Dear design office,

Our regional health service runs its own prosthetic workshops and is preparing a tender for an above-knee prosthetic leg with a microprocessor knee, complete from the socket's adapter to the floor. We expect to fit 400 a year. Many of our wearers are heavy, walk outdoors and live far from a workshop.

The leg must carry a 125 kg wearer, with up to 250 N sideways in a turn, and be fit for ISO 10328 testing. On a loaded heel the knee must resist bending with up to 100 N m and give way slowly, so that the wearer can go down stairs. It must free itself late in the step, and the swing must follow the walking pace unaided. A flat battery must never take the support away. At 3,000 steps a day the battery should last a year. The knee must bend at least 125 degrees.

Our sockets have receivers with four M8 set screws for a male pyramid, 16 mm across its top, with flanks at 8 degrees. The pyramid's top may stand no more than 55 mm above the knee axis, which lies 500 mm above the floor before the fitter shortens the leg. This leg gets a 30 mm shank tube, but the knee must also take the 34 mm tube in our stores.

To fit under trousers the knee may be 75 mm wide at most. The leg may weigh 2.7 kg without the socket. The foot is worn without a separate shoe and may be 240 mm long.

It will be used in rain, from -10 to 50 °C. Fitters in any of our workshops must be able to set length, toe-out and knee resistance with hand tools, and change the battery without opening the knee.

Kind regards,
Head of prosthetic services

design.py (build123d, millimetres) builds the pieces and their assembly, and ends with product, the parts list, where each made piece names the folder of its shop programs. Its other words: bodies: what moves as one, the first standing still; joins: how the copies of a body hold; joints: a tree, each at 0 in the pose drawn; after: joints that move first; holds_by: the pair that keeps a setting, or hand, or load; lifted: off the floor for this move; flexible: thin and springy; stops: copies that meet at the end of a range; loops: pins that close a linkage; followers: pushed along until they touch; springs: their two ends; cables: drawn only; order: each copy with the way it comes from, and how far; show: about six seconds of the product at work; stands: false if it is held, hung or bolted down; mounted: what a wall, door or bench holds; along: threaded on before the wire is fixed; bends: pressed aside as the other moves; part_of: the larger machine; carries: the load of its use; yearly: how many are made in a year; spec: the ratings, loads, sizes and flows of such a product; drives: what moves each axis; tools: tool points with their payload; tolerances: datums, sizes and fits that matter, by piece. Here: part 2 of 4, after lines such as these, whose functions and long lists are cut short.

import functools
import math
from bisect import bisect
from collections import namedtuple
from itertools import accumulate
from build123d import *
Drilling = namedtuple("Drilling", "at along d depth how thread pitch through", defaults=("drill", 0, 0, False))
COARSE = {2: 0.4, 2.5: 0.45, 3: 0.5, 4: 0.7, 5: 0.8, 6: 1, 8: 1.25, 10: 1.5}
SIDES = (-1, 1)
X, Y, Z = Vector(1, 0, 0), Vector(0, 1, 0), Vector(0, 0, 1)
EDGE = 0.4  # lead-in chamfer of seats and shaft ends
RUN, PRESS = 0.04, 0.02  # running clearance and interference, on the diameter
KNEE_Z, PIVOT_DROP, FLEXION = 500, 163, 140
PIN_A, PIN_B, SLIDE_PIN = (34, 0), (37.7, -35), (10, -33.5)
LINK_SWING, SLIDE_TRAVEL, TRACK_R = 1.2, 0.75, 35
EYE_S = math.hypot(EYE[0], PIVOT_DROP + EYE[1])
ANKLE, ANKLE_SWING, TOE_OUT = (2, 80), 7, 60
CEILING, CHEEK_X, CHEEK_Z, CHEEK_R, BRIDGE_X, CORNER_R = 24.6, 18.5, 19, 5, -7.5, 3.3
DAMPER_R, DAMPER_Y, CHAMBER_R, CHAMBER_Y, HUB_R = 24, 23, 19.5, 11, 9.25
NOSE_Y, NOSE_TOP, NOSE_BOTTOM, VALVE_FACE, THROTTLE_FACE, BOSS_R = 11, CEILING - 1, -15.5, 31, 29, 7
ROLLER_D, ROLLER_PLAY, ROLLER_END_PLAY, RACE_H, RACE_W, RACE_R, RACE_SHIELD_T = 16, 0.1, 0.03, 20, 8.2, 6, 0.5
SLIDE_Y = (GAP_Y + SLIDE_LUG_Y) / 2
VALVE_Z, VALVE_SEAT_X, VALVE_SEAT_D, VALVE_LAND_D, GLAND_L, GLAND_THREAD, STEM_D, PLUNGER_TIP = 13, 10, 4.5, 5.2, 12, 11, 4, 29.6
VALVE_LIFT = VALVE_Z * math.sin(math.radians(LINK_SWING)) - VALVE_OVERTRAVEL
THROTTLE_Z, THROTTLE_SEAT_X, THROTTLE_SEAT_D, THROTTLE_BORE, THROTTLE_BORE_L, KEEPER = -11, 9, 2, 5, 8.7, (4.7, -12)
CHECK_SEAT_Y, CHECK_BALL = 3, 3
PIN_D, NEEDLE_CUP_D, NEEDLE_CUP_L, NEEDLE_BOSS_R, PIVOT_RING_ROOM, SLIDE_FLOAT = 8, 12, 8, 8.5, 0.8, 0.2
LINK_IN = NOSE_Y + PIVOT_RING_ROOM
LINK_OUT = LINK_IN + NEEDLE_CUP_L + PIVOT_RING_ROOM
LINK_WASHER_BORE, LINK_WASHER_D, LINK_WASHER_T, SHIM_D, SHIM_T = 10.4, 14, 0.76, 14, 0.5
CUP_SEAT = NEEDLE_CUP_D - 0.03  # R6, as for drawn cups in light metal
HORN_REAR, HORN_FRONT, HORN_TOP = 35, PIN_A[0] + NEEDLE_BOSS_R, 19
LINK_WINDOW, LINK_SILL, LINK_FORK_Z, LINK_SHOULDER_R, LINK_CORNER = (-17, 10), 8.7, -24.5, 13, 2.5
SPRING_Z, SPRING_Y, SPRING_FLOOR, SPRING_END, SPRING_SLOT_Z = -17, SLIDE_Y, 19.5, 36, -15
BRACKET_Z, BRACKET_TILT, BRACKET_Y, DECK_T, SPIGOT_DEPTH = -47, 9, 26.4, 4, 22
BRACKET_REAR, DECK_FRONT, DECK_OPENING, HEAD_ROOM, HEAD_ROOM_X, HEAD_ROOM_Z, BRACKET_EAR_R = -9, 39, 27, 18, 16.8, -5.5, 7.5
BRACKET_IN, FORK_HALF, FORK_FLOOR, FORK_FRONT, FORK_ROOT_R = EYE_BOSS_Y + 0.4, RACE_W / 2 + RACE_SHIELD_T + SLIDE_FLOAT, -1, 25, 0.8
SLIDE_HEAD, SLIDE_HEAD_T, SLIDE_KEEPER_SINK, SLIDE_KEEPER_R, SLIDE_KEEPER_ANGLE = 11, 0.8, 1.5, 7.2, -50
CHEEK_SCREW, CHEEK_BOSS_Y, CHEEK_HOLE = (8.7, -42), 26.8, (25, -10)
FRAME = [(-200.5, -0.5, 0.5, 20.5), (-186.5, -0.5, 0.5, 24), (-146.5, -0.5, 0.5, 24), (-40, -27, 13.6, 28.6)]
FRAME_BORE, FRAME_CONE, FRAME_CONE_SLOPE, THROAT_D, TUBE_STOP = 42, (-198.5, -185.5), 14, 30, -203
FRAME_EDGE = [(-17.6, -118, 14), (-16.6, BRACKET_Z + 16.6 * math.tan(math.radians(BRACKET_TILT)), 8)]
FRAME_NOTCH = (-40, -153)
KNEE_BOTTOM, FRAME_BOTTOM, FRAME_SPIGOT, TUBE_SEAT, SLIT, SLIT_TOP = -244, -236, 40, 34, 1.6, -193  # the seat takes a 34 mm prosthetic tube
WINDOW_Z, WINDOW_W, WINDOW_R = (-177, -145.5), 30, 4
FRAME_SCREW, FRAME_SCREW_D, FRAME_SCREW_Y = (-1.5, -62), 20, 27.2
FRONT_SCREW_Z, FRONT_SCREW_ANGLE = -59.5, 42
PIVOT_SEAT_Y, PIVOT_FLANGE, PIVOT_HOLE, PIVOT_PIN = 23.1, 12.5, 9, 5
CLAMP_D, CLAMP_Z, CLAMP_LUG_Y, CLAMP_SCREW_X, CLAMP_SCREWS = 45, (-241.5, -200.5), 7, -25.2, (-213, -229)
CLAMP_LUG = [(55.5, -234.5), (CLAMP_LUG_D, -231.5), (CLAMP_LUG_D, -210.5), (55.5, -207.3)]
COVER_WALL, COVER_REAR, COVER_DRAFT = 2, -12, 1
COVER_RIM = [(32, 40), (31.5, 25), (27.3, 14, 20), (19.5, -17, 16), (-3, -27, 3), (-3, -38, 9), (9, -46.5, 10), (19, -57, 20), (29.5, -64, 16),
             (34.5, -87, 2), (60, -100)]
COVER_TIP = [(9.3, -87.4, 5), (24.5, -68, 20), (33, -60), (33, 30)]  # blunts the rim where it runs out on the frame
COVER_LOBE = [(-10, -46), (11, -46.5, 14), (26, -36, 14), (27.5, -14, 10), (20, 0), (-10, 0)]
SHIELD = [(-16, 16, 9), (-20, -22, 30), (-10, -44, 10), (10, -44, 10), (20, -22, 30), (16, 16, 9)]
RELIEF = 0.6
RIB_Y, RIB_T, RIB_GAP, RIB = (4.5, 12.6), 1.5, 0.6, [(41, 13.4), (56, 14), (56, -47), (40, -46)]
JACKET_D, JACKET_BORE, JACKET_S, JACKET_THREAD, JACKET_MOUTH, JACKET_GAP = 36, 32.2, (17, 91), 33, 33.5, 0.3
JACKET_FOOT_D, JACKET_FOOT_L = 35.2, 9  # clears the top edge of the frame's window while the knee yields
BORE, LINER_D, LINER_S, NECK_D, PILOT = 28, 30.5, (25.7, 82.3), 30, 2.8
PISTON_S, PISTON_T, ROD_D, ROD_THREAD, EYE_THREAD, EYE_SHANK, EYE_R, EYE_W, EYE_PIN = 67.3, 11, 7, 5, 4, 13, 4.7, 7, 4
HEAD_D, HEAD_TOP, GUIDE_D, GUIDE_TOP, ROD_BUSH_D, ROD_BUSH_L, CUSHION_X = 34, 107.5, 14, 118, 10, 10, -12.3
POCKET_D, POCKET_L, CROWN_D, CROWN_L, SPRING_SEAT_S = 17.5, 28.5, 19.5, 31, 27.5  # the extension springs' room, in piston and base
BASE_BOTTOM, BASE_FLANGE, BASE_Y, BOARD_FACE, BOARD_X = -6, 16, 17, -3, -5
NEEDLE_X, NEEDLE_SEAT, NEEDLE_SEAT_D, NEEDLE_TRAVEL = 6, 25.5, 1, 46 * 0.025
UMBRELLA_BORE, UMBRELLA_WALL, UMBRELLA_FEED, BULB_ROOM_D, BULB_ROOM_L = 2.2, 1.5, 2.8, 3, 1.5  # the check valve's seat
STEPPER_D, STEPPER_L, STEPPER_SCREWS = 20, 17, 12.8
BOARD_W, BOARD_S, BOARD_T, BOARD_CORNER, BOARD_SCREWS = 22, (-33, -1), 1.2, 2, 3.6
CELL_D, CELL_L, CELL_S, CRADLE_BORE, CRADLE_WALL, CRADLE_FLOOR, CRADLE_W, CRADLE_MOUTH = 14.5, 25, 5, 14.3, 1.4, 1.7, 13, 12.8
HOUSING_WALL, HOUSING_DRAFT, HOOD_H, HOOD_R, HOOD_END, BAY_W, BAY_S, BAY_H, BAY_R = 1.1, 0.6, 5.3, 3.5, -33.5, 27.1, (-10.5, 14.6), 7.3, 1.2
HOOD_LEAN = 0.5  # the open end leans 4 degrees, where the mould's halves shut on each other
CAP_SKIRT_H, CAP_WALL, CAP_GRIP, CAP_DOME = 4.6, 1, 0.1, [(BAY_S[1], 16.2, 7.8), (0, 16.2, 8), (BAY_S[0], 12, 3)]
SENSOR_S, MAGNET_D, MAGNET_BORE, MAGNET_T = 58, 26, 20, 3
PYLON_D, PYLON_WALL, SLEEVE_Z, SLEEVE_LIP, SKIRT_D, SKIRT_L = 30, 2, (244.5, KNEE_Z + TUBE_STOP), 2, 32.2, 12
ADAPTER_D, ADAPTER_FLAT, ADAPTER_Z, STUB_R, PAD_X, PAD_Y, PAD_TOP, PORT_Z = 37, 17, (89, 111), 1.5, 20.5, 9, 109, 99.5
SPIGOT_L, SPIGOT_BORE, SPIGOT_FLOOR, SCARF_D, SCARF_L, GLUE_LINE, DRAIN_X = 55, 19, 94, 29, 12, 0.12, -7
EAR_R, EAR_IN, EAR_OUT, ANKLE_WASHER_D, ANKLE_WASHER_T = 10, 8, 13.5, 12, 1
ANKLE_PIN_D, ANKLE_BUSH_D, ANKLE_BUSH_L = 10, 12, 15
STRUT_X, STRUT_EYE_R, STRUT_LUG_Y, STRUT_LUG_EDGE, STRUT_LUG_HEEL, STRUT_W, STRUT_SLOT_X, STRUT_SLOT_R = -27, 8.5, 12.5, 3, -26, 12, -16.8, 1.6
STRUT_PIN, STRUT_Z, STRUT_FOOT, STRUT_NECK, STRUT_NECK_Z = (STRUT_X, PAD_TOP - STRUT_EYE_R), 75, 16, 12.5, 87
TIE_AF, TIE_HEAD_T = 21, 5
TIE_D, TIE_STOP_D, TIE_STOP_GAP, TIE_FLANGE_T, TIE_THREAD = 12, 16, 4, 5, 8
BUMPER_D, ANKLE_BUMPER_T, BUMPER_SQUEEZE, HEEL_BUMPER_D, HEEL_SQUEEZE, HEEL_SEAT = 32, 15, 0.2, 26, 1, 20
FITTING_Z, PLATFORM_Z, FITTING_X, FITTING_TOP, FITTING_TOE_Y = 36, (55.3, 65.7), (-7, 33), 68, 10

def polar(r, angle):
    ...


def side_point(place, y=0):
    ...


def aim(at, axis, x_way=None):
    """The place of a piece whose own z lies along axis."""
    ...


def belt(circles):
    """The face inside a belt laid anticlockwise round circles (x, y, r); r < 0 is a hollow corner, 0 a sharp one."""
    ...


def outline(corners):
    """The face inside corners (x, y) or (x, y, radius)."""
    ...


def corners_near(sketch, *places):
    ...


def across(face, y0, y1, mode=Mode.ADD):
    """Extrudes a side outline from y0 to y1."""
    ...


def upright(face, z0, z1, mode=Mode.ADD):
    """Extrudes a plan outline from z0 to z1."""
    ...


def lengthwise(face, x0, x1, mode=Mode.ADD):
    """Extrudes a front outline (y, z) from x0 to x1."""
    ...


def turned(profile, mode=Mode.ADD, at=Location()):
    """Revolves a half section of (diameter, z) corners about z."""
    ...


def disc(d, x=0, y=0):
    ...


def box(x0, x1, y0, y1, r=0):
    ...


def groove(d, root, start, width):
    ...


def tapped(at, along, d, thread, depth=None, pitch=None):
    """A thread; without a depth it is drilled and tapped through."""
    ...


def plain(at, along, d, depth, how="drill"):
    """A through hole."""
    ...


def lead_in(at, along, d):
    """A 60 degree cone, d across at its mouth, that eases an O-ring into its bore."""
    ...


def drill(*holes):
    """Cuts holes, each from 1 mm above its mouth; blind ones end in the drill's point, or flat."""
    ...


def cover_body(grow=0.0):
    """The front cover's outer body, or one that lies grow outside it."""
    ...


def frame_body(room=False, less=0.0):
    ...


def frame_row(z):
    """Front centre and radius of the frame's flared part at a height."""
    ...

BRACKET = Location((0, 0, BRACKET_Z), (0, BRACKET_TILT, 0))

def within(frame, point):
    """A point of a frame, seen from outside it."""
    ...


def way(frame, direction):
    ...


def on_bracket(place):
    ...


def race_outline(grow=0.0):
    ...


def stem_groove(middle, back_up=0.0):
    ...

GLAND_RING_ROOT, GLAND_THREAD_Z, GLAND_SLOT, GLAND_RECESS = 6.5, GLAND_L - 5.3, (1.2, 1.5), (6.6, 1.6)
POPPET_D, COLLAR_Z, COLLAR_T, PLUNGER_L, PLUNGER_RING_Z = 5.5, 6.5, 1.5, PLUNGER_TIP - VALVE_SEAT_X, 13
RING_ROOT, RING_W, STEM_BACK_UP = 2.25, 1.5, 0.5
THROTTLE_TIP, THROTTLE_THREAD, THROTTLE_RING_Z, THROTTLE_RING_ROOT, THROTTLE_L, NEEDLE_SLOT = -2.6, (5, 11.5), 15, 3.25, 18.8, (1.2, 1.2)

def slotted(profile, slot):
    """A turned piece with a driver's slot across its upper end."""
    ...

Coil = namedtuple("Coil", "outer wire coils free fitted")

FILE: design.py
CHECK_BALL_Y = CHECK_SEAT_Y + 1 / math.tan(math.radians(70)) - math.sqrt((CHECK_BALL / 2) ** 2 - 1)
VALVE_SPRING = Coil(7.3, 0.7, 4, 12.2, COLLAR_Z + VALVE_LIFT)  # 11.7 N, against the seals' drag and the link springs
CHECK_SPRING = Coil(2.8, 0.2, 12, 13.5, CHAMBER_Y + CHECK_BALL_Y - 0.96)  # opens at 0.3 bar
LINK_SPRING = Coil(4.6, 0.5, 14, 18.5, SPRING_END - SPRING_FLOOR)  # 1.1 N each; screwed in, they let less heel load shut the valve


def coil(spring):
    return ring(spring.outer - 2 * spring.wire, spring.outer, spring.fitted)


def ring(bore, d, length):
    with BuildPart() as part:
        turned([(bore, 0), (d, 0), (d, length), (bore, length)])
    return part.part


def make_valve_spring():
    return coil(VALVE_SPRING)


def make_check_spring():
    return coil(CHECK_SPRING)


def make_link_spring():
    return coil(LINK_SPRING)


# ---------------------------------------------------------------- sensing linkage

LINK_FRONT = PIN_A[0] + (PIN_B[0] - PIN_A[0]) * SPRING_Z / PIN_B[1] + 8
LINK_HOLES = [*(plain(side_point(pin, -LINK_OUT), Y, d, 2 * LINK_OUT, "ream") for pin, d in ((PIN_A, CUP_SEAT), (PIN_B, PIN_D))),
              tapped((HORN_FRONT, 0, VALVE_Z), -X, 6, HORN_FRONT - HORN_REAR + 1),
              *(tapped((LINK_FRONT, side * SPRING_Y, SPRING_Z), -X, 6, 2 * NEEDLE_BOSS_R) for side in SIDES)]


def link_outline(grow=0.0):
    return belt([(*PIN_B, BOSS_R + grow), (*PIN_A, NEEDLE_BOSS_R + grow)])


def make_front_link():
    with BuildSketch() as side:
        add(link_outline())
        add(outline([(HORN_REAR, 0), (HORN_FRONT, 0), (HORN_FRONT, HORN_TOP - 4, 4), (HORN_FRONT - 4, HORN_TOP), (HORN_REAR, HORN_TOP)]))
        fillet(corners_near(side, (HORN_REAR, NEEDLE_BOSS_R)), 2.5)
    with BuildPart() as part:
        across(side.sketch, -LINK_OUT, LINK_OUT)
        lengthwise(outline([(-LINK_OUT, -50), (LINK_OUT, -50), (LINK_OUT, HORN_TOP, LINK_SHOULDER_R), (-LINK_OUT, HORN_TOP, LINK_SHOULDER_R)]),
                   20, 50, Mode.INTERSECT)
        window = [*((LINK_IN, z) for z in LINK_WINDOW), (6, LINK_WINDOW[1]), (3, LINK_SILL)]
        lengthwise(outline([(side * y, z, LINK_CORNER) for side in SIDES for y, z in window[::-side]]), 20, 50, Mode.SUBTRACT)
        lengthwise(box(-LINK_IN, LINK_IN, -60, LINK_FORK_Z, LINK_CORNER), 20, 50, Mode.SUBTRACT)
        drill(*LINK_HOLES)
    return part.part


CLIP_GROOVE, CLIP_T, CLIP_D, PIN_HEAD, PIN_GROUND, PIN_GRIP = 6, 0.7, 12, 13, PIN_D - 0.02, 2 * LINK_OUT + SHIM_T
LINK_PIN = [(0, -1.2), (PIN_HEAD - 1.2, -1.2), (PIN_HEAD, -0.6), (PIN_HEAD, 0), (PIN_GROUND, 0),
            *groove(PIN_GROUND, CLIP_GROOVE, PIN_GRIP + 0.05, CLIP_T + 0.05), (PIN_GROUND, PIN_GRIP + 1.6), (PIN_GROUND - 0.8, PIN_GRIP + 2),
            (0, PIN_GRIP + 2)]


def make_link_pin():
    """Its groove takes a DIN 6799 clip. Its head, and a shim under the clip, close the rooms of the outer O-rings."""
    with BuildPart() as part:
        turned(LINK_PIN)
    return part.part


def make_link_washer():
    """The link's side bearing; its bore holds the O-ring that keeps the needles' grease in and the rain out."""
    return ring(LINK_WASHER_BORE, LINK_WASHER_D, LINK_WASHER_T)


ROLLER_Y, RACE_Y = SLIDE_Y - NEEDLE_CUP_L / 2, SLIDE_Y - RACE_W / 2
ROLLER = [(NEEDLE_CUP_D + 0.4, 0), (ROLLER_D - 0.6, 0), (ROLLER_D, 0.3), (ROLLER_D, NEEDLE_CUP_L - 0.3), (ROLLER_D - 0.6, NEEDLE_CUP_L),
          (NEEDLE_CUP_D + 0.4, NEEDLE_CUP_L), (NEEDLE_CUP_D - PRESS, NEEDLE_CUP_L - 0.3), (NEEDLE_CUP_D - PRESS, 0.3)]


def make_slide_roller():
    """Carries 1,750 N of each step at 1,180 MPa of contact pressure. Only rolling friction is low enough for the linkage to sense the load."""
    with BuildPart() as part:
        turned(ROLLER)
    return part.part


def make_slide_race():
    """The flanks of its slot are arcs about one centre, on the knee's side; the slot's ends are the linkage's two stops.

    Pressing it in narrows the slot; the roller still touches one flank only.
    """
    half = (ROLLER_D + ROLLER_PLAY) / 2
    with BuildSketch() as slot:
        with Locations((0, TRACK_R)):
            Circle(TRACK_R + half)
            Circle(TRACK_R - half, mode=Mode.SUBTRACT)
        Rectangle(ROLLER_D + ROLLER_END_PLAY + SLIDE_TRAVEL, 2 * RACE_H, mode=Mode.INTERSECT)
        fillet(slot.vertices(), RACE_R)
    with BuildPart() as part:
        upright(race_outline(2 * PRESS), 0, RACE_W)
        chamfer(part.faces().sort_by(Axis.Z)[0].edges(), 0.3)
        upright(slot.sketch, 0, RACE_W, Mode.SUBTRACT)
    return part.part


def make_race_shield():
    """Closes a side of the greased race; the bracket's ear laps its hole by 2.5 all round."""
    with BuildPart() as part:
        upright(race_outline(2 * PRESS) - disc(PIN_D + SLIDE_TRAVEL + 0.45), 0, RACE_SHIELD_T)
    return part.part


SLIDE_PIN_D, SLIDE_KEEPER_Y = PIN_D - 0.01, BRACKET_Y - SLIDE_KEEPER_SINK
SLIDE_HEAD_Y = SLIDE_KEEPER_Y - SLIDE_HEAD_T
SLIDE_PIN_L = SLIDE_HEAD_Y - BRACKET_IN
SLIDE_KEEPER = tuple(a + b for a, b in zip(SLIDE_PIN, polar(SLIDE_KEEPER_R, SLIDE_KEEPER_ANGLE)))
SLIDE_PIN_PROFILE = [(0, -SLIDE_PIN_L), (SLIDE_PIN_D - 0.6, -SLIDE_PIN_L), (SLIDE_PIN_D, 0.3 - SLIDE_PIN_L), (SLIDE_PIN_D, 0), (SLIDE_HEAD, 0),
                     (SLIDE_HEAD, SLIDE_HEAD_T), (0, SLIDE_HEAD_T)]
SLIDE_PIN_HOLE = tapped((0, 0, SLIDE_HEAD_T), -Z, 3, 4, 5.5)


def make_slide_pin():
    """Pressed through both ears of a fork, which share the roller's 2,500 N at 100 N m. A screw keeps its head; a puller draws it by its thread."""
    with BuildPart() as part:
        turned(SLIDE_PIN_PROFILE)
        drill(SLIDE_PIN_HOLE)
    return part.part


def front_screw(side):
    """Seat and direction of a screw through the frame's front corner, square to its wall."""
    centre, r = frame_row(FRONT_SCREW_Z)
    x, y = polar(1, side * FRONT_SCREW_ANGLE)
    inward = -Vector(x, y, -math.tan(math.radians(BRACKET_TILT)) * 0.8).normalized()
    return Vector(centre + r * x, r * y, FRONT_SCREW_Z) + inward * 0.8, inward


BRACKET_HOLES = [plain(side_point(on_bracket(PIN_B), -NOSE_Y), Y, CUP_SEAT, 2 * NOSE_Y, "ream"),
                 plain(side_point(on_bracket(SLIDE_PIN), -BRACKET_Y), Y, SLIDE_PIN_D - PRESS, 2 * BRACKET_Y, "ream"),
                 *(h for side in SIDES for h in (
                     Drilling(side_point(on_bracket(SLIDE_PIN), side * BRACKET_Y), -Y * side, SLIDE_HEAD + 0.2, BRACKET_Y - SLIDE_HEAD_Y, "flat"),
                     Drilling(side_point(on_bracket(SLIDE_KEEPER), side * BRACKET_Y), -Y * side, 5, SLIDE_KEEPER_SINK, "flat"),
                     *(tapped(side_point(on_bracket(screw), side * y), -Y * side, 2.5, y - SLIDE_Y - FORK_HALF)
                       for screw, y in ((SLIDE_KEEPER, SLIDE_KEEPER_Y), (CHEEK_SCREW, CHEEK_BOSS_Y))))),
                 *(tapped(side_point(on_bracket(FRAME_SCREW), side * 25), -Y * side, 10, 25 - HEAD_ROOM, pitch=1) for side in SIDES),
                 *(tapped(within(BRACKET.inverse(), at + inward * 2.2), way(BRACKET.inverse(), inward), 4, 5.5)
                   for at, inward in map(front_screw, SIDES))]


def lug_outline(grow=0.0):
    """The bracket's front lug, in the bracket's own frame."""
    return belt([(DECK_OPENING - 1, 0, grow), (DECK_FRONT + 0.1, 0, grow), (*on_bracket(PIN_B), NEEDLE_BOSS_R + grow)])


def make_base_bracket():
    """Its own z = 0 is the face that bears on the frame's top edge. Each of the damper's lugs stands in a fork; the rod sweeps between the forks."""
    ear = on_bracket(SLIDE_PIN)
    with BuildSketch() as deck:
        add(outline([(BRACKET_REAR, -BRACKET_Y), (DECK_FRONT, -BRACKET_Y, BRACKET_Y - 0.5), (DECK_FRONT, BRACKET_Y, BRACKET_Y - 0.5),
                     (BRACKET_REAR, BRACKET_Y)]))
        add(box(0, DECK_FRONT + 0.1, -NOSE_Y, NOSE_Y))
        fillet(corners_near(deck, (DECK_FRONT - 2.5, NOSE_Y), (DECK_FRONT - 2.5, -NOSE_Y)), CORNER_R)
    with BuildSketch() as ears:
        add(belt([(BRACKET_REAR, DECK_T, 0), (20, DECK_T, 0), (*ear, BRACKET_EAR_R), (-4, 7, 4)]) - box(-20, 30, -5, DECK_T))
        add(box(BRACKET_REAR, 24, DECK_T - 1, DECK_T))
        fillet(corners_near(ears, (20, DECK_T)), CORNER_R)
        add(box(-20, 30, -5, DECK_T), mode=Mode.SUBTRACT)
    with BuildSketch() as lug:
        add([lug_outline(), box(20, DECK_OPENING + 1, 0, DECK_T)])
        fillet(corners_near(lug, (DECK_OPENING - 1, DECK_T)), CORNER_R)
    with BuildPart() as forks:
        for side in SIDES:
            upright(box(-20, FORK_FRONT, side * SLIDE_Y - FORK_HALF, side * SLIDE_Y + FORK_HALF, CORNER_R), FORK_FLOOR, 40)
        fillet(forks.edges().group_by(Axis.Z)[0], FORK_ROOT_R)
    with BuildPart() as part:
        add(BRACKET.inverse() * frame_body(True, 0.04))
        upright(box(BRACKET_REAR, 60, -40, 40), -SPIGOT_DEPTH, 0, Mode.INTERSECT)
        across(ears.sketch, -BRACKET_Y, BRACKET_Y)
        upright(box(-20, 60, -40, 40) - deck.sketch, DECK_T, 30, Mode.SUBTRACT)
        upright(deck.sketch, 0, DECK_T)
        across(lug.sketch, -NOSE_Y, NOSE_Y)
        upright(box(-20, DECK_OPENING, -BRACKET_IN, BRACKET_IN, 6.5), HEAD_ROOM_Z, 40, Mode.SUBTRACT)
        add(forks.part, mode=Mode.SUBTRACT)
        upright(belt([(-30, 0, HEAD_ROOM), (HEAD_ROOM_X, 0, HEAD_ROOM)]), -30, HEAD_ROOM_Z, Mode.SUBTRACT)
        for side in SIDES:
            across(disc(5.5, *on_bracket(CHEEK_SCREW)), side * BRACKET_Y, side * CHEEK_BOSS_Y)
        drill(*BRACKET_HOLES)
    return part.part


# ---------------------------------------------------------------- frame and cover

FRAME_HOLES = [*(h for side in SIDES for h in (
    Drilling(side_point(FRAME_SCREW, side * 29), -Y * side, FRAME_SCREW_D + 0.5, 29 - FRAME_SCREW_Y, "flat"),
    plain(side_point(FRAME_SCREW, side * FRAME_SCREW_Y), -Y * side, 10.1, 4),
    Drilling((0, side * 24.5, -PIVOT_DROP), -Y * side, PIVOT_FLANGE + 0.3, 24.5 - PIVOT_SEAT_Y, "flat"),
    plain((0, side * PIVOT_SEAT_Y, -PIVOT_DROP), -Y * side, PIVOT_HOLE, 4, "ream"))),
    *(h for at, inward in map(front_screw, SIDES) for h in (Drilling(at - inward, inward, 8, 1, "flat"), plain(at, inward, 4.3, 3))),
    plain((-23, 0, SLIT_TOP), X, 4, 7)]


def frame_side():
    """What is left of the frame's tube, seen from the side: it is open at the upper rear."""
    return outline([(-40, -260), (60, -260), (60, BRACKET_Z - 60 * math.tan(math.radians(BRACKET_TILT))), *FRAME_EDGE[::-1], FRAME_NOTCH])


CONE_D = FRAME_BORE - 2 * (FRAME_CONE[1] - FRAME_CONE[0]) * math.tan(math.radians(FRAME_CONE_SLOPE))
FRAME_BORES = [(0, FRAME_BOTTOM), (TUBE_SEAT + 2 * EDGE, FRAME_BOTTOM), (TUBE_SEAT, FRAME_BOTTOM + EDGE), (TUBE_SEAT, TUBE_STOP),
               (THROAT_D, TUBE_STOP), (THROAT_D, FRAME_CONE[0]), (CONE_D, FRAME_CONE[0]), (FRAME_BORE, FRAME_CONE[1]),
               (FRAME_BORE, FRAME_EDGE[0][1]), (0, FRAME_EDGE[0][1])]


def make_frame():
    """With 125 kg on the ball of the foot it works at 55 MPa, and 120 at the window's corners; anodised 7075 endures 170."""
    with BuildPart() as part:
        add(frame_body())
        upright(disc(FRAME_SPIGOT), FRAME_BOTTOM, FRAME[0][0])
        across(frame_side(), -40, 40, Mode.INTERSECT)
        add(frame_body(True), mode=Mode.SUBTRACT)
        turned(FRAME_BORES, Mode.SUBTRACT)
        lengthwise(box(-WINDOW_W / 2, WINDOW_W / 2, *WINDOW_Z, WINDOW_R), -30, -10, Mode.SUBTRACT)
        lengthwise(box(-SLIT / 2, SLIT / 2, FRAME_BOTTOM, SLIT_TOP), -30, -10, Mode.SUBTRACT)
        drill(*FRAME_HOLES)
    return part.part


FRAME_SCREW_L, FRAME_SCREW_PLAIN = 8.5, 1.6  # it works in shear, and the frame bears on its plain shank
FRAME_SCREW_PROFILE = [(0, -FRAME_SCREW_L), (8.8, -FRAME_SCREW_L), (10, 0.6 - FRAME_SCREW_L), (10, 0), (FRAME_SCREW_D, 0), (FRAME_SCREW_D, 1.2),
                       (15, 2.4), (12.4, 2.4), (12, 2.6), (0, 2.6)]
FRAME_SCREW_HOLES = [Drilling((0, side * 3.7, 2.6), -Z, 3, 1.5) for side in SIDES]


def make_frame_screw():
    with BuildPart() as part:
        turned(FRAME_SCREW_PROFILE)
        drill(*FRAME_SCREW_HOLES)
    return part.part


PIVOT_BUSH_L, PIVOT_HEAD_Y = PIVOT_SEAT_Y - BASE_Y - 0.1, 22.1
PIVOT_BUSH = [(PIVOT_PIN + 0.03, -PIVOT_BUSH_L), (PIVOT_HOLE - 0.6, -PIVOT_BUSH_L), (PIVOT_HOLE + 0.04, EDGE - PIVOT_BUSH_L), (PIVOT_HOLE + 0.04, 0),
              (PIVOT_FLANGE, 0), (PIVOT_FLANGE, 1.2),
              (PIVOT_FLANGE - 1.6, 2), (7.3, 2), (7.3, PIVOT_HEAD_Y - PIVOT_SEAT_Y - 0.1), (PIVOT_PIN + 0.03, PIVOT_HEAD_Y - PIVOT_SEAT_Y - 0.1)]


def make_pivot_bush():
    with BuildPart() as part:
        turned(PIVOT_BUSH)
    return part.part


CLAMP_HOLES = [h for z in CLAMP_SCREWS
               for h in (Drilling((CLAMP_SCREW_X, -CLAMP_LUG_Y - 5, z), Y, 7.5, 5.5, "flat"),
                         plain((CLAMP_SCREW_X, 0.5 - CLAMP_LUG_Y, z), Y, 4.3, CLAMP_LUG_Y - 0.5),
                         tapped((CLAMP_SCREW_X, CLAMP_LUG_Y, z), -Y, 4, CLAMP_LUG_Y))]
CLAMP = [(TUBE_SEAT + 2 * EDGE, KNEE_BOTTOM), (FRAME_SPIGOT, KNEE_BOTTOM), (FRAME_SPIGOT, CLAMP_Z[0]), (CLAMP_D - 2.6, CLAMP_Z[0]),
         (CLAMP_D, CLAMP_Z[0] + 3), *CLAMP_LUG, (CLAMP_D, CLAMP_Z[1] - 1.5), (CLAMP_D - 3, CLAMP_Z[1]),
         (FRAME_SPIGOT + 0.65, CLAMP_Z[1]), (FRAME_SPIGOT + 0.05, CLAMP_Z[1] - 0.3), (FRAME_SPIGOT + 0.05, FRAME_BOTTOM - 0.2),
         (TUBE_SEAT, FRAME_BOTTOM - 0.2), (TUBE_SEAT, KNEE_BOTTOM + EDGE)]


def make_tube_clamp():
    """Squeezes the frame's slit spigot onto the tube, and grips the tube itself below the spigot."""
    with BuildSketch() as plan:
        Circle(CLAMP_D / 2)
        add(box(-CLAMP_D, 0, -CLAMP_LUG_Y, CLAMP_LUG_Y))
        fillet(corners_near(plan, (-CLAMP_D / 2, CLAMP_LUG_Y), (-CLAMP_D / 2, -CLAMP_LUG_Y)), 2.5)
    with BuildPart() as part:
        turned(CLAMP)
        upright(plan.sketch, KNEE_BOTTOM, CLAMP_Z[1], Mode.INTERSECT)
        upright(box(-40, -10, -SLIT / 2, SLIT / 2), KNEE_BOTTOM, CLAMP_Z[1], Mode.SUBTRACT)
        drill(*CLAMP_HOLES)
    return part.part


def cover_side():
    return outline([*COVER_RIM, (90, COVER_RIM[-1][1]), (90, COVER_RIM[0][1])])


@functools.cache
def cover_outside():
    """The cover as a solid, with its kneeling pad, name plate and the lobes over the slide pins."""
    with BuildPart() as pad:
        add(cover_body(RELIEF))
        lengthwise(outline(SHIELD) - box(-12, 12, -1.5, 3.5, 1.5), 40, 60, Mode.INTERSECT)
    with BuildPart() as lobes:
        add(cover_body(RELIEF))
        across(outline(COVER_LOBE), -40, 40, Mode.INTERSECT)
    with BuildPart() as part:
        add([cover_body(), pad.part, lobes.part])
        lengthwise(outline([(side * y, *rest) for side in SIDES for y, *rest in COVER_TIP[::-side]]), -20, 60, Mode.INTERSECT)
    return part.part


def cover_slots():
    """A key reaches the throttle and one spring screw through these."""
    return [box(y - 2, y + 2, z - 5, z + 5, 1.9) for y, z in ((0, THROTTLE_Z), (SPRING_Y, SPRING_SLOT_Z))]


def cover_ribs():
    """Four ribs stiffen the pad. They cup the bracket's lug and land on the link when the wearer kneels, so that the screws take no load."""
    draft = math.tan(math.radians(COVER_DRAFT / 2)) * (RIB[1][0] - RIB[3][0])
    behind = [Pos(0, BRACKET_Z) * Rot(Z=-BRACKET_TILT) * lug_outline(0.1), link_outline(RIB_GAP), box(HORN_REAR, HORN_FRONT + RIB_GAP, 0, HORN_TOP)]
    with BuildPart() as part:
        for y in (side * y for side in SIDES for y in RIB_Y):
            upright(outline([(RIB[3][0], y - RIB_T / 2 + draft), (RIB[1][0], y - RIB_T / 2), (RIB[1][0], y + RIB_T / 2),
                             (RIB[3][0], y + RIB_T / 2 - draft)]), RIB[2][1], RIB[1][1])
        across(outline(RIB) - behind, -LINK_OUT, LINK_OUT, Mode.INTERSECT)
    return part.part


@functools.cache
def cover_room():
    return cover_body(-COVER_WALL) - cover_ribs()


CHEEK_SEAT_Y = 29.2
FRONT_COVER_HOLES = [h for side in SIDES for h in (Drilling(side_point(CHEEK_SCREW, side * 30), -Y * side, 5.2, 30 - CHEEK_SEAT_Y, "flat"),
                                                   plain(side_point(CHEEK_SCREW, side * CHEEK_SEAT_Y), -Y * side, 2.7, 3),
                                                   plain(side_point(CHEEK_HOLE, side * 29.3), -Y * side, 2, 3.5))]


def make_front_cover():
    with BuildPart() as part:
        add(cover_outside())
        across(cover_side(), -40, 40, Mode.INTERSECT)
        add(cover_room(), mode=Mode.SUBTRACT)
        for slot in cover_slots():
            lengthwise(slot, 40, 60, Mode.SUBTRACT)
        drill(*FRONT_COVER_HOLES)
    return part.part


# ---------------------------------------------------------------- swing cylinder

LINER_RING_ROOT, LINER_RING_S = 26.5, 1.35  # from the liner's end
JACKET_LAND, JACKET_RING_S, JACKET_THREAD_S, JACKET_PITCH = 0.8, 1.8, (2.8, 7), 0.75  # from the flange


def end_plug(face, way):
    """The spigot that base and head share, from their flanges inward: land, O-ring, thread, neck, and the pilot that seals in the liner."""
    seat, pilot, land = LINER_S[0] - JACKET_S[0], BORE - RUN, JACKET_MOUTH - 0.1
    steps = [(land, 0), (land, JACKET_LAND), (31, JACKET_LAND), (31, JACKET_THREAD_S[0]), (JACKET_THREAD, JACKET_THREAD_S[0]),
             (JACKET_THREAD, JACKET_THREAD_S[1] - 0.6), (JACKET_THREAD - 1.2, JACKET_THREAD_S[1]), (NECK_D, JACKET_THREAD_S[1]), (NECK_D, seat),
             (pilot, seat), *groove(pilot, LINER_RING_ROOT, seat + LINER_RING_S - RING_W / 2, RING_W), (pilot, seat + PILOT - 0.3),
             (pilot - 0.6, seat + PILOT)]
    return [(d, face + way * s) for d, s in steps]


JACKET_L = JACKET_S[1] - JACKET_S[0] - 2 * JACKET_GAP
JACKET_END = [(JACKET_MOUTH + 0.6, 0), (JACKET_MOUTH, 0.3), (JACKET_MOUTH, 2.5), (JACKET_THREAD, 2.8), (JACKET_THREAD, 8), (JACKET_THREAD + 0.2, 8),
              (JACKET_THREAD + 0.2, 9.5), (JACKET_BORE, 9.5)]
JACKET = [(JACKET_FOOT_D - 0.4, 0), (JACKET_FOOT_D, 0.2), (JACKET_FOOT_D, JACKET_FOOT_L - 1), (JACKET_D, JACKET_FOOT_L), (JACKET_D, JACKET_L - 0.3),
          (JACKET_D - 0.6, JACKET_L), *((d, JACKET_L - s) for d, s in JACKET_END), *JACKET_END[::-1]]


def make_cylinder_jacket():
    """A turnbuckle, left-handed at the base: it draws base and head onto the liner while a fixture holds the cushion needle to the rear.

    The gap between jacket and liner carries the air from one side of the piston to the other.
    """
    with BuildPart() as part:
        turned(JACKET)
    return part.part

LINER_L = LINER_S[1] - LINER_S[0]
LINER = [(BORE + 0.6, 0), (LINER_D, 0), (LINER_D, LINER_L), (BORE + 0.6, LINER_L), (BORE, LINER_L - 0.5), (BORE, 0.5)]
# The piston's seal passes these 6 mm before the end of extension; they are too fine to nibble it.
LINER_PORTS = [plain(way_out * LINER_D / 2 + Z * (PISTON_S + 1.5 - LINER_S[0]), -way_out, 0.8, 2) for way_out in (X, Y, -X, -Y)]


def make_cylinder_liner():
    with BuildPart() as part:
        turned(LINER)
        drill(*LINER_PORTS)
    return part.part


BASE_TOP, AIR_WAY, AIR_WAY_D = LINER_S[0] + PILOT, 1, 1.3  # the air ways lie 1 mm beyond the liner's ends
BASE = [(0, BASE_BOTTOM), (JACKET_D - 1, BASE_BOTTOM), (JACKET_D, BASE_BOTTOM + 0.5), (JACKET_D, JACKET_S[0]), *end_plug(JACKET_S[0], 1),
        (0, BASE_TOP)]
BASE_HOLES = [Drilling((NEEDLE_X, 0, BASE_BOTTOM), Z, STEM_D, NEEDLE_SEAT - BASE_BOTTOM, "seal"),
              Drilling((NEEDLE_X, 0, BASE_BOTTOM), Z, 8, 2.5, "flat"), lead_in((NEEDLE_X, 0, BASE_BOTTOM + 2.5), Z, STEM_D + 0.6),
              Drilling((0, 0, BASE_TOP), -Z, POCKET_D, BASE_TOP - SPRING_SEAT_S, "flat"),
              Drilling((NEEDLE_X, 0, SPRING_SEAT_S), -Z, 3, 1, "flat"), plain((NEEDLE_X, 0, SPRING_SEAT_S - 1), -Z, NEEDLE_SEAT_D, 1.5),
              *(plain((side * NECK_D / 2, 0, LINER_S[0] - AIR_WAY), -X * side, AIR_WAY_D, NECK_D / 2 - reach)
                for side, reach in ((1, NEEDLE_X), (-1, UMBRELLA_FEED + 0.3))),
              Drilling((-UMBRELLA_FEED, 0, SPRING_SEAT_S), -Z, 1.5, 3.4),
              *(h for side in SIDES for h in (tapped((0, side * BASE_Y, 0), -Y * side, 4, 7, 9.5),
                                              tapped((NEEDLE_X, side * STEPPER_SCREWS, BASE_BOTTOM), Z, 2.5, 5.5, 7.5),
                                              tapped((BOARD_FACE, side * BOARD_SCREWS, CELL_S), X, 2, 6.1, 7)))]
UMBRELLA_HOLE = Drilling((0, 0, SPRING_SEAT_S), -Z, UMBRELLA_BORE, UMBRELLA_WALL + BULB_ROOM_L + 0.5)
BULB_ROOM_S = (SPRING_SEAT_S - UMBRELLA_WALL - BULB_ROOM_L, SPRING_SEAT_S - UMBRELLA_WALL)


def make_cylinder_base():
    """The umbrella valve's bulb snaps into the undercut of the middle hole."""
    with BuildPart() as part:
        turned(BASE)
        upright(box(-30, BOARD_FACE, -30, 30), BASE_BOTTOM, BASE_FLANGE, Mode.SUBTRACT)
        for side in SIDES:
            upright(box(-30, 30, side * BASE_Y, side * 30), BASE_BOTTOM, BASE_FLANGE, Mode.SUBTRACT)
        drill(*BASE_HOLES, UMBRELLA_HOLE)
        upright(disc(BULB_ROOM_D), *BULB_ROOM_S, Mode.SUBTRACT)
    return part.part


HEAD_BOTTOM, ROD_SEAL_S, CUSHION_SEAT = LINER_S[1] - PILOT, GUIDE_TOP - ROD_BUSH_L - 2.4, LINER_S[1] + 0.2
RECESS_D, RECESS_S, CUSHION_BORE_S, CUSHION_KEEPER_S = CROWN_D + 0.5, HEAD_BOTTOM + CROWN_L - PISTON_T, 100.2, 105.7
HEAD_COLLAR = [(JACKET_D - 0.6, JACKET_S[1]), (JACKET_D - 0.6, JACKET_S[1] + 1), (HEAD_D, JACKET_S[1] + 1.7)]
HEAD = [(RECESS_D, HEAD_BOTTOM), *end_plug(JACKET_S[1], -1)[::-1], *HEAD_COLLAR, (HEAD_D, HEAD_TOP - 1), (HEAD_D - 2, HEAD_TOP),
        (GUIDE_D, HEAD_TOP), (GUIDE_D, GUIDE_TOP - 0.8), (GUIDE_D - 1.6, GUIDE_TOP), (ROD_BUSH_D + 0.6, GUIDE_TOP), (ROD_BUSH_D, GUIDE_TOP - 0.3),
        (ROD_BUSH_D, ROD_SEAL_S), (ROD_D + 0.3, ROD_SEAL_S), (ROD_D + 0.3, RECESS_S), (RECESS_D, RECESS_S)]
# The cushion needle's thread lies inside its seal; a set screw stands into its neck and keeps it in.
HEAD_HOLES = [Drilling((CUSHION_X, 0, HEAD_TOP), -Z, STEM_D, HEAD_TOP - CUSHION_BORE_S, "seal"), lead_in((CUSHION_X, 0, HEAD_TOP), -Z, STEM_D + 0.6),
              tapped((CUSHION_X, 0, CUSHION_BORE_S), -Z, 3, 8, CUSHION_BORE_S - CUSHION_SEAT - 0.45),
              tapped((-HEAD_D / 2, 0, CUSHION_KEEPER_S), X, 2, 3),
              plain((CUSHION_X, 0, HEAD_BOTTOM), Z, 0.8, 3.5), plain((-NECK_D / 2, 0, LINER_S[1] + AIR_WAY), X, AIR_WAY_D, 2.4),
              *(Drilling((0, side * 12, HEAD_TOP), -Z, 3, 3) for side in SIDES)]


def make_cylinder_head():
    with BuildPart() as part:
        turned(HEAD)
        drill(*HEAD_HOLES)
    return part.part


CUSHION_L, CUSHION_THREAD, CUSHION_RING_Z, CUSHION_NECK, CUSHION_NECK_D = 29, (11, 16.7), 19.7, (21.2, 27), 2.6
CUSHION_NEEDLE = [(0, -0.6), (0.5, -0.6), (1.8, 2.4), (1.8, CUSHION_THREAD[0] - 0.6), (3, CUSHION_THREAD[0]), (3, CUSHION_THREAD[1]),
                  (2.3, CUSHION_THREAD[1]), (2.3, CUSHION_THREAD[1] + 1.5), (STEM_D - RUN, CUSHION_THREAD[1] + 1.5), *stem_groove(CUSHION_RING_Z),
                  (STEM_D - RUN, CUSHION_NECK[0]), (CUSHION_NECK_D, CUSHION_NECK[0]), (CUSHION_NECK_D, CUSHION_NECK[1]), (5, CUSHION_NECK[1]),
                  (5, CUSHION_L - 0.5), (4, CUSHION_L), (0, CUSHION_L)]


def make_cushion_needle():
    return slotted(CUSHION_NEEDLE, NEEDLE_SLOT)


# The needle shuts at its own z = 0. It stands 20 steps open for a normal pace, 0.34 mm2, and opens to 0.64 mm2.
NEEDLE_FOOT, NEEDLE_RING_Z, NEEDLE_OPEN = -22, -9, 0.5
AIR_NEEDLE = [(0, NEEDLE_FOOT), (STEM_D - 0.64, NEEDLE_FOOT), (STEM_D - RUN, NEEDLE_FOOT + 0.3),
              *stem_groove(NEEDLE_RING_Z), (STEM_D - RUN, -5), (NEEDLE_SEAT_D + 1, -4),
              (NEEDLE_SEAT_D + 1, -2), (NEEDLE_SEAT_D - 0.5, 1), (0, 1)]
NEEDLE_HOLE = tapped((0, 0, NEEDLE_FOOT), Z, 2, 4.5, 6)


def make_air_needle():
    with BuildPart() as part:
        turned(AIR_NEEDLE)
        drill(NEEDLE_HOLE)
    return part.part


PISTON_D, PISTON_RING_Z, PISTON_SEAL_ROOT, PISTON_SEAL_W = BORE - 0.1, 8, 22, 2.5  # the groove takes a 28 x 22 x 2.25 pneumatic Z seal
PISTON = [(POCKET_D + 0.6, 0), (MAGNET_BORE - 0.7, 0), (MAGNET_BORE - 0.1, 0.3), (MAGNET_BORE - 0.1, MAGNET_T), (PISTON_D - 1, MAGNET_T),
          (PISTON_D, MAGNET_T + 0.5), *groove(PISTON_D, PISTON_SEAL_ROOT, PISTON_RING_Z - PISTON_SEAL_W / 2, PISTON_SEAL_W),
          (PISTON_D, PISTON_T - 0.5), (PISTON_D - 1, PISTON_T), (CROWN_D, PISTON_T), (CROWN_D, CROWN_L - 0.5), (CROWN_D - 1, CROWN_L),
          (ROD_THREAD + 0.1, CROWN_L), (ROD_THREAD + 0.1, POCKET_L), (POCKET_D, POCKET_L), (POCKET_D, 0.3)]
# Two nested springs give 39 N with the knee straight, against 25 N of seal drag, and 71 N at dead centre, where the coils keep EN 13906's gaps.
# A swing of 65 degrees takes the outer from 470 to 780 MPa and the inner from 430 to 760: a fatigue factor of 1.1 without peening.
# So both are shot-peened.
EXTENSION_SPRING = Coil(17, 1.3, 15.5, 116, PISTON_S + POCKET_L - SPRING_SEAT_S)
INNER_SPRING = Coil(13.8, 1.1, 19, 109, EXTENSION_SPRING.fitted)


def make_piston():
    """With the needle shut, air and springs push it back with 500 N, or 10 N m, at 65 degrees of bend."""
    with BuildPart() as part:
        turned(PISTON)
    return part.part


def make_extension_spring():
    return coil(EXTENSION_SPRING)


def make_inner_spring():
    return coil(INNER_SPRING)


SPRING_GUIDE_D = 11
SPRING_GUIDE = [(0, 0), (SPRING_GUIDE_D, 0), (SPRING_GUIDE_D, POCKET_L - 1), (SPRING_GUIDE_D - 2, POCKET_L), (0, POCKET_L)]
SPRING_GUIDE_HOLE = tapped((0, 0, 0), Z, ROD_THREAD, 9, 11)


def make_spring_guide():
    """The piston's nut. It fills the springs' core, which would be dead air."""
    with BuildPart() as part:
        add(slotted(SPRING_GUIDE, GLAND_SLOT))
        drill(SPRING_GUIDE_HOLE)
    return part.part


ROD_S = PISTON_S + CROWN_L
ROD_L = EYE_S - EYE_SHANK - ROD_S
PISTON_STUD, EYE_STUD, ROD_RELIEF = 10, 6.2, 1.5


def rod_stud(d, length):
    root = d - 1.35 * COARSE[d]
    return [(0, length), (d - 1, length), (d, length - 0.5), (d, ROD_RELIEF), (root, ROD_RELIEF), (root, 0), (ROD_D - 0.62, 0), (ROD_D - 0.02, -0.5)]


ROD = [*((d, -s) for d, s in rod_stud(ROD_THREAD, PISTON_STUD)), *((d, ROD_L + s) for d, s in rod_stud(EYE_THREAD, EYE_STUD)[::-1])]


def make_piston_rod():
    with BuildPart() as part:
        turned(ROD)
    return part.part


EYE_BUSH_D = 5.5
EYE_HOLES = [plain((0, -EYE_W / 2, 0), Y, EYE_BUSH_D, EYE_W, "ream"), tapped((0, 0, -EYE_SHANK), Z, EYE_THREAD, 7.3, 8.5)]


def make_rod_eye():
    with BuildPart() as part:
        with BuildSketch(Plane.XZ) as eye:
            Circle(EYE_R)
            add(box(-3.8, 3.8, -EYE_SHANK, 0))
            fillet(corners_near(eye, (-3.8, -3), (3.8, -3)), CORNER_R)
        extrude(amount=EYE_W / 2, both=True)
        drill(*EYE_HOLES)
    return part.part


BOARD = aim((BOARD_X, 0, 0), -X, -Y)  # the board's own y runs up the cylinder; its parts face the rear window
HOUSING_FOOT = BOARD_X - BOARD_FACE
BAY_FLOOR, BOARD_LEDGE, BOARD_GLUE, HOOD_W = HOUSING_FOOT + HOUSING_WALL, 0.5, 0.1, BOARD_W + 2 * HOUSING_WALL + 0.1
CELL_Z = CRADLE_FLOOR + CRADLE_BORE / 2


def make_controller_board():
    with BuildPart() as part:
        upright(box(-BOARD_W / 2, BOARD_W / 2, *BOARD_S, BOARD_CORNER), 0, BOARD_T)
    return part.part


def drafted(face, z0, z1, draft=HOUSING_DRAFT, mode=Mode.ADD):
    """Extrudes a plan outline from z0 to z1; it narrows on the way, or widens if the draft is negative."""
    extrude(Plane.XY.offset(z0) * face, abs(z1 - z0), dir=Z * math.copysign(1, z1 - z0), taper=draft, mode=mode)


def bay(grow=0.0, top=BAY_S[1]):
    return box(-BAY_W / 2 - grow, BAY_W / 2 + grow, BAY_S[0] - grow, top + grow, max(BAY_R + grow, 0.3))


def hood_section(half, top, r):
    spread = (top - HOUSING_FOOT) * math.tan(math.radians(HOUSING_DRAFT))
    return outline([(-half - spread, HOUSING_FOOT), (half + spread, HOUSING_FOOT), (half, top, r), (-half, top, r)])


@functools.cache
def housing_outside():
    with BuildPart() as part:
        drafted(bay(HOUSING_WALL), BAY_H, HOUSING_FOOT, -HOUSING_DRAFT)
        across(hood_section(HOOD_W / 2, HOOD_H, HOOD_R), HOOD_END, BAY_S[0])
        lengthwise(outline([(HOOD_END, HOUSING_FOOT), (HOOD_END + HOOD_LEAN, HOOD_H), (HOOD_END - 1, HOOD_H + 1), (HOOD_END - 1, HOUSING_FOOT)]),
                   -BAY_W, BAY_W, Mode.SUBTRACT)
    return part.part


@functools.cache
def housing_front_room():
    """The rebate for the board, the room for its parts under the hood, and the coring beside it."""
    half, ceiling, ledge = BOARD_W / 2 + BOARD_GLUE, HOOD_H - HOUSING_WALL + 0.1, BOARD_T + BOARD_GLUE + HOUSING_WALL
    with BuildPart() as part:
        across(hood_section(BOARD_W / 2 - BOARD_LEDGE, ceiling, HOOD_R - HOUSING_WALL), HOOD_END - 5, BOARD_S[1] - BOARD_LEDGE)
        lengthwise(outline([(BAY_S[0] + 0.1, ceiling + 0.1), (BAY_S[0] + 1, ledge), (0, ledge), (0, ceiling + 0.1)]), -BAY_W, BAY_W, Mode.SUBTRACT)
        drafted(box(-half, half, HOOD_END - 5, BOARD_S[1] + BOARD_GLUE), BOARD_T + BOARD_GLUE, HOUSING_FOOT, -HOUSING_DRAFT)
        drafted(bay(0, BOARD_S[1] - BOARD_LEDGE), BOARD_GLUE, HOUSING_FOOT, -HOUSING_DRAFT)
    return part.part


@functools.cache
def housing_bay_room():
    ledge = BOARD_T + BOARD_GLUE + HOUSING_WALL
    step = [(BAY_S[0] - 1, BAY_FLOOR - 1), (BOARD_S[1] + HOUSING_WALL + 0.2, BAY_FLOOR - 1), (BOARD_S[1] + HOUSING_WALL, BOARD_T / 2),
            (BOARD_S[1] + 0.4, ledge), (BAY_S[0] - 1, ledge)]
    with BuildPart() as part:
        drafted(bay(), BAY_H, BAY_FLOOR)
        lengthwise(outline(step), -BAY_W, BAY_W, Mode.SUBTRACT)
        drafted(box(-CRADLE_W / 2 - 0.5, CRADLE_W / 2 + 0.5, BOARD_S[1] - 1, CELL_S), BAY_H, BOARD_T / 2)  # the cradle crosses the board's rim
    return part.part


HOUSING_HOLES = [plain((side * BOARD_SCREWS, CELL_S, BAY_FLOOR), -Z, 2.4, HOUSING_WALL) for side in SIDES]


def make_board_housing():
    """Sheds the rain that runs down the cylinder. The board is sealed into it; it is open only below, where the leads leave."""
    with BuildPart() as part:
        add(housing_outside())
        add([housing_front_room(), housing_bay_room()], mode=Mode.SUBTRACT)
        drill(*HOUSING_HOLES)
    return part.part


def cap_dome(grow, foot):
    """The cap's dome as a solid, grow outside the bay's rim."""
    (top, height, top_r), (crest, _, crest_r), (bottom, low, bottom_r) = CAP_DOME
    side = outline([(top + grow, foot), (top + grow, height + grow, top_r + grow), (crest, height + grow, crest_r + grow),
                    (bottom - grow, low + grow, bottom_r + grow), (bottom - grow, foot)])
    with BuildPart() as part:
        upright(bay(grow), foot, height + 1)
        lengthwise(side, -BAY_W, BAY_W, Mode.INTERSECT)
    return part.part


def make_battery_cap():
    """Plugs the housing's bay through the frame's window, and keeps the cell from sliding endways."""
    with BuildPart() as part:
        add(cap_dome(CAP_GRIP, CAP_SKIRT_H))
        upright(bay(CAP_WALL), BAY_H, BAY_H + CAP_WALL)
        add(cap_dome(CAP_GRIP - CAP_WALL, CAP_SKIRT_H - 1), mode=Mode.SUBTRACT)
    return part.part


def make_battery_cradle():
    """A spring clip, drawn 0.1 a side into the cell; it lets go at 8 N."""
    throat = CELL_Z + math.sqrt(CRADLE_BORE**2 - CRADLE_MOUTH**2) / 2
    lip = [(CRADLE_MOUTH / 2, CELL_Z), (CRADLE_MOUTH / 2, throat + 0.3), (CELL_D / 2, throat + 1.2), (10, throat + 1.2), (10, 20)]
    with BuildPart() as part:
        with BuildSketch(Plane.YZ):
            add(disc(CRADLE_BORE + 2 * CRADLE_WALL, 0, CELL_Z))
            add(box(-3, 3, 0, CELL_Z))
            add(disc(CRADLE_BORE, 0, CELL_Z), mode=Mode.SUBTRACT)
            add(outline([*lip, *((-y, z) for y, z in lip[::-1])]), mode=Mode.SUBTRACT)
        extrude(amount=CRADLE_W / 2, both=True)
        for x in (side * BOARD_SCREWS for side in SIDES):
            drill(plain((x, 0, CRADLE_FLOOR), -Z, 2.3, CRADLE_FLOOR), Drilling((x, 0, CRADLE_FLOOR - 0.15), -Z, 4.5, 0, "sink"))
    return part.part


# ---------------------------------------------------------------- pylon and foot

SLEEVE_L = SLEEVE_Z[1] - SLEEVE_Z[0]
SLEEVE_BORE = PYLON_D + 2 * GLUE_LINE
SLEEVE = [(SLEEVE_BORE + 0.6, 0), (SKIRT_D - 0.4, 0), (SKIRT_D, 0.2), (SKIRT_D, SKIRT_L), (TUBE_SEAT - 0.05, SKIRT_L + 1),
          (TUBE_SEAT - 0.05, SLEEVE_L - EDGE), (TUBE_SEAT - 0.85, SLEEVE_L), (PYLON_D - 2 * PYLON_WALL, SLEEVE_L),
          (PYLON_D - 2 * PYLON_WALL, SLEEVE_L - SLEEVE_LIP), (SLEEVE_BORE, SLEEVE_L - SLEEVE_LIP), (SLEEVE_BORE, 0.3)]


def make_reducing_sleeve():
    """The fitter bonds it on once the 30 mm pylon is cut to the wearer's length; it fits the knee's 34 mm tube clamp."""
    with BuildPart() as part:
        turned(SLEEVE)
    return part.part


PYLON_Z, PYLON_BORE = ADAPTER_Z[1] + STUB_R, PYLON_D - 2 * PYLON_WALL
PYLON_L = SLEEVE_Z[1] - SLEEVE_LIP - PYLON_Z
PYLON = [(SCARF_D, 0), (PYLON_D, 0), (PYLON_D, PYLON_L), (PYLON_BORE, PYLON_L), (PYLON_BORE, SCARF_L)]


def make_pylon():
    with BuildPart() as part:
        turned(PYLON)
    return part.part


SPIGOT_D, SPIGOT_TOP, SPIGOT_LEAD = PYLON_BORE - 2 * GLUE_LINE, PYLON_Z + SPIGOT_L, 0.8
ADAPTER_TOP = [(0, PAD_TOP), (ADAPTER_D, PAD_TOP), (ADAPTER_D, ADAPTER_Z[1]), (PYLON_D, ADAPTER_Z[1], STUB_R), (PYLON_D, PYLON_Z),
               (SCARF_D - 2 * GLUE_LINE, PYLON_Z), (SPIGOT_D, PYLON_Z + SCARF_L), (SPIGOT_D, SPIGOT_TOP - SPIGOT_LEAD),
               (SPIGOT_D - 2 * SPIGOT_LEAD, SPIGOT_TOP), (0, SPIGOT_TOP)]
# Rain that comes down the pylon leaves by the drain; the front screw closes the port through which that is flushed.
ANKLE_SEAT_Y, PORT_SEAT_X = EAR_OUT - ANKLE_WASHER_T, PAD_X - 0.8
ADAPTER_HOLES = [plain(side_point(ANKLE, -EAR_OUT), Y, ANKLE_PIN_D, 2 * EAR_OUT, "ream"),
                 *(Drilling(side_point(ANKLE, side * EAR_OUT), -Y * side, ANKLE_WASHER_D + 1, ANKLE_WASHER_T, "flat") for side in SIDES),
                 plain(side_point(STRUT_PIN, -STRUT_LUG_Y), Y, ANKLE_PIN_D - 1.5 * PRESS, 2 * STRUT_LUG_Y, "ream"),
                 Drilling((0, 0, SPIGOT_TOP), -Z, SPIGOT_BORE, SPIGOT_TOP - SPIGOT_FLOOR, "flat"),
                 Drilling((PAD_X, 0, PORT_Z), -X, 11, PAD_X - PORT_SEAT_X, "flat"),
                 tapped((PORT_SEAT_X, 0, PORT_Z), -X, 5, PORT_SEAT_X - SPIGOT_BORE / 2 + 0.5),
                 plain((DRAIN_X, 0, ADAPTER_Z[0]), Z, 4, SPIGOT_FLOOR - ADAPTER_Z[0])]


def make_ankle_adapter():
    """Its spigot is bonded 55 deep in the pylon: 137 N m presses the glue line with 10 MPa.

    The strut's pin is pressed into both lugs, so that it can't fret; even loose, it would give only 165 MPa at the holes' edges.
    """
    bottom, top = ADAPTER_Z
    with BuildSketch() as plan:
        Circle(ADAPTER_D / 2)
        add([box(0, PAD_X, -PAD_Y, PAD_Y, 1.5), box(STRUT_X - STRUT_EYE_R - 1, 0, -STRUT_LUG_Y, STRUT_LUG_Y)])
        fillet(corners_near(plan, (16, PAD_Y), (16, -PAD_Y), (-14, STRUT_LUG_Y), (-14, -STRUT_LUG_Y)), CORNER_R)
        chamfer(plan.vertices().group_by(Axis.X)[0], STRUT_LUG_EDGE + 1)
    with BuildPart() as part:
        upright(plan.sketch, bottom, top)
        across(belt([(*STRUT_PIN, STRUT_EYE_R), (STRUT_LUG_HEEL, bottom + STRUT_EYE_R, STRUT_EYE_R), (PAD_X, bottom, 0), (PAD_X, top, 0),
                     (-ADAPTER_D / 2 - 1, top, 0)]), -30, 30, Mode.INTERSECT)
        upright(box(0, 30, -30, 30), PAD_TOP, top, Mode.SUBTRACT)
        turned(ADAPTER_TOP)
        for side in SIDES:
            upright(box(-20, 20, side * ADAPTER_FLAT, side * 20), bottom, top, Mode.SUBTRACT)
        upright(box(-50, STRUT_SLOT_X, -STRUT_W / 2 - 0.05, STRUT_W / 2 + 0.05, STRUT_SLOT_R), bottom, top, Mode.SUBTRACT)
        with BuildPart(mode=Mode.PRIVATE) as ears:
            across(outline([(-16, bottom + 1), (-16, bottom), (ANKLE[0] - EAR_R, bottom, CORNER_R), (ANKLE[0] - EAR_R, ANKLE[1] - EAR_R, EAR_R),
                            (ANKLE[0] + EAR_R, ANKLE[1] - EAR_R, EAR_R),
                            (ANKLE[0] + EAR_R, bottom, CORNER_R), (18, bottom), (18, bottom + 1)]), -EAR_OUT, EAR_OUT)
            upright(box(-30, 30, -EAR_IN, EAR_IN), 0, top, Mode.SUBTRACT)
            upright(disc(ADAPTER_D), 0, top, Mode.INTERSECT)
        add(ears.part)
        drill(*ADAPTER_HOLES)
    return part.part


ANKLE_PIN_L = 2 * ANKLE_SEAT_Y + 0.2  # the screws clamp the washers on the pin's ends, and leave the fork unstrained
ANKLE_PIN = [(0, 0), (ANKLE_PIN_D - 0.62, 0), (ANKLE_PIN_D - 0.02, 0.3), (ANKLE_PIN_D - 0.02, ANKLE_PIN_L - 0.3), (ANKLE_PIN_D - 0.62, ANKLE_PIN_L),
             (0, ANKLE_PIN_L)]
ANKLE_SCREW_Y = ANKLE_PIN_L / 2 + ANKLE_WASHER_T
ANKLE_PIN_HOLES = [tapped((0, 0, 0), Z, 5, 8.2, 9.6), tapped((0, 0, ANKLE_PIN_L), -Z, 5, 8.2, 9.6)]


def make_ankle_pin():
    """Carries 5,900 N when the wearer stands on the ball of the foot, at 190 MPa of bending."""
    with BuildPart() as part:
        turned(ANKLE_PIN)
        drill(*ANKLE_PIN_HOLES)
    return part.part


STRUT_HOLES = [plain(side_point(STRUT_PIN, -STRUT_W / 2), Y, ANKLE_BUSH_D, STRUT_W, "ream"), tapped((STRUT_X, 0, STRUT_Z), Z, TIE_THREAD, 12.3, 14.5)]


def strut_taper(middle, neck):
    half = [(STRUT_FOOT / 2, STRUT_Z), (STRUT_FOOT / 2, STRUT_Z + 2), (neck / 2, STRUT_NECK_Z, 6), (neck / 2, STRUT_PIN[1])]
    return [*((middle + w, *rest) for w, *rest in half), *((middle - w, *rest) for w, *rest in half[::-1])]


def make_heel_strut():
    """Swings 3.5 degrees each way, so that the tie is never bent. Its eye carries the 4,700 N of toe load at 78 MPa."""
    with BuildSketch() as side:
        add(outline(strut_taper(STRUT_X, STRUT_NECK)))
        add(disc(2 * STRUT_EYE_R, *STRUT_PIN))
        fillet(corners_near(side, *((STRUT_X + k * STRUT_NECK / 2, STRUT_PIN[1] - 4) for k in SIDES)), 6)
    with BuildPart() as part:
        across(side.sketch, -STRUT_FOOT / 2, STRUT_FOOT / 2)
        lengthwise(outline(strut_taper(0, STRUT_W)) + box(-STRUT_W / 2, STRUT_W / 2, STRUT_PIN[1], PAD_TOP + 1), -40, -10, Mode.INTERSECT)
        drill(*STRUT_HOLES)
    return part.part


STRUT_PIN_PROFILE = [(0, 0), (ANKLE_PIN_D - 0.8, 0), (ANKLE_PIN_D, EDGE), (ANKLE_PIN_D, 2 * STRUT_LUG_Y - EDGE), (ANKLE_PIN_D - 0.8, 2 * STRUT_LUG_Y),
                     (0, 2 * STRUT_LUG_Y)]


def make_strut_pin():
    """Carries 4,700 N in double shear when the wearer stands on the ball of the foot."""
    with BuildPart() as part:
        turned(STRUT_PIN_PROFILE)
    return part.part


# The tie, along its own z at the foot's heights. Its bolt, class 10.9, clamps washer, sleeve and strut with 12 kN, and feels 30 MPa of each step.
TIE_HEAD_Z, TIE_STOP_Z, TIE_Z = STRUT_Z - TIE_HEAD_T, PLATFORM_Z[0] - TIE_STOP_GAP, PLATFORM_Z[0] - ANKLE_BUMPER_T
TIE_FOOT, TIE_BORE, TIE_SINK = TIE_Z - TIE_FLANGE_T, TIE_THREAD + 0.2, 18
BUMPER_BORE, HEEL_BUMPER_T = TIE_STOP_D + 0.4, TIE_FOOT - HEEL_SEAT + HEEL_SQUEEZE
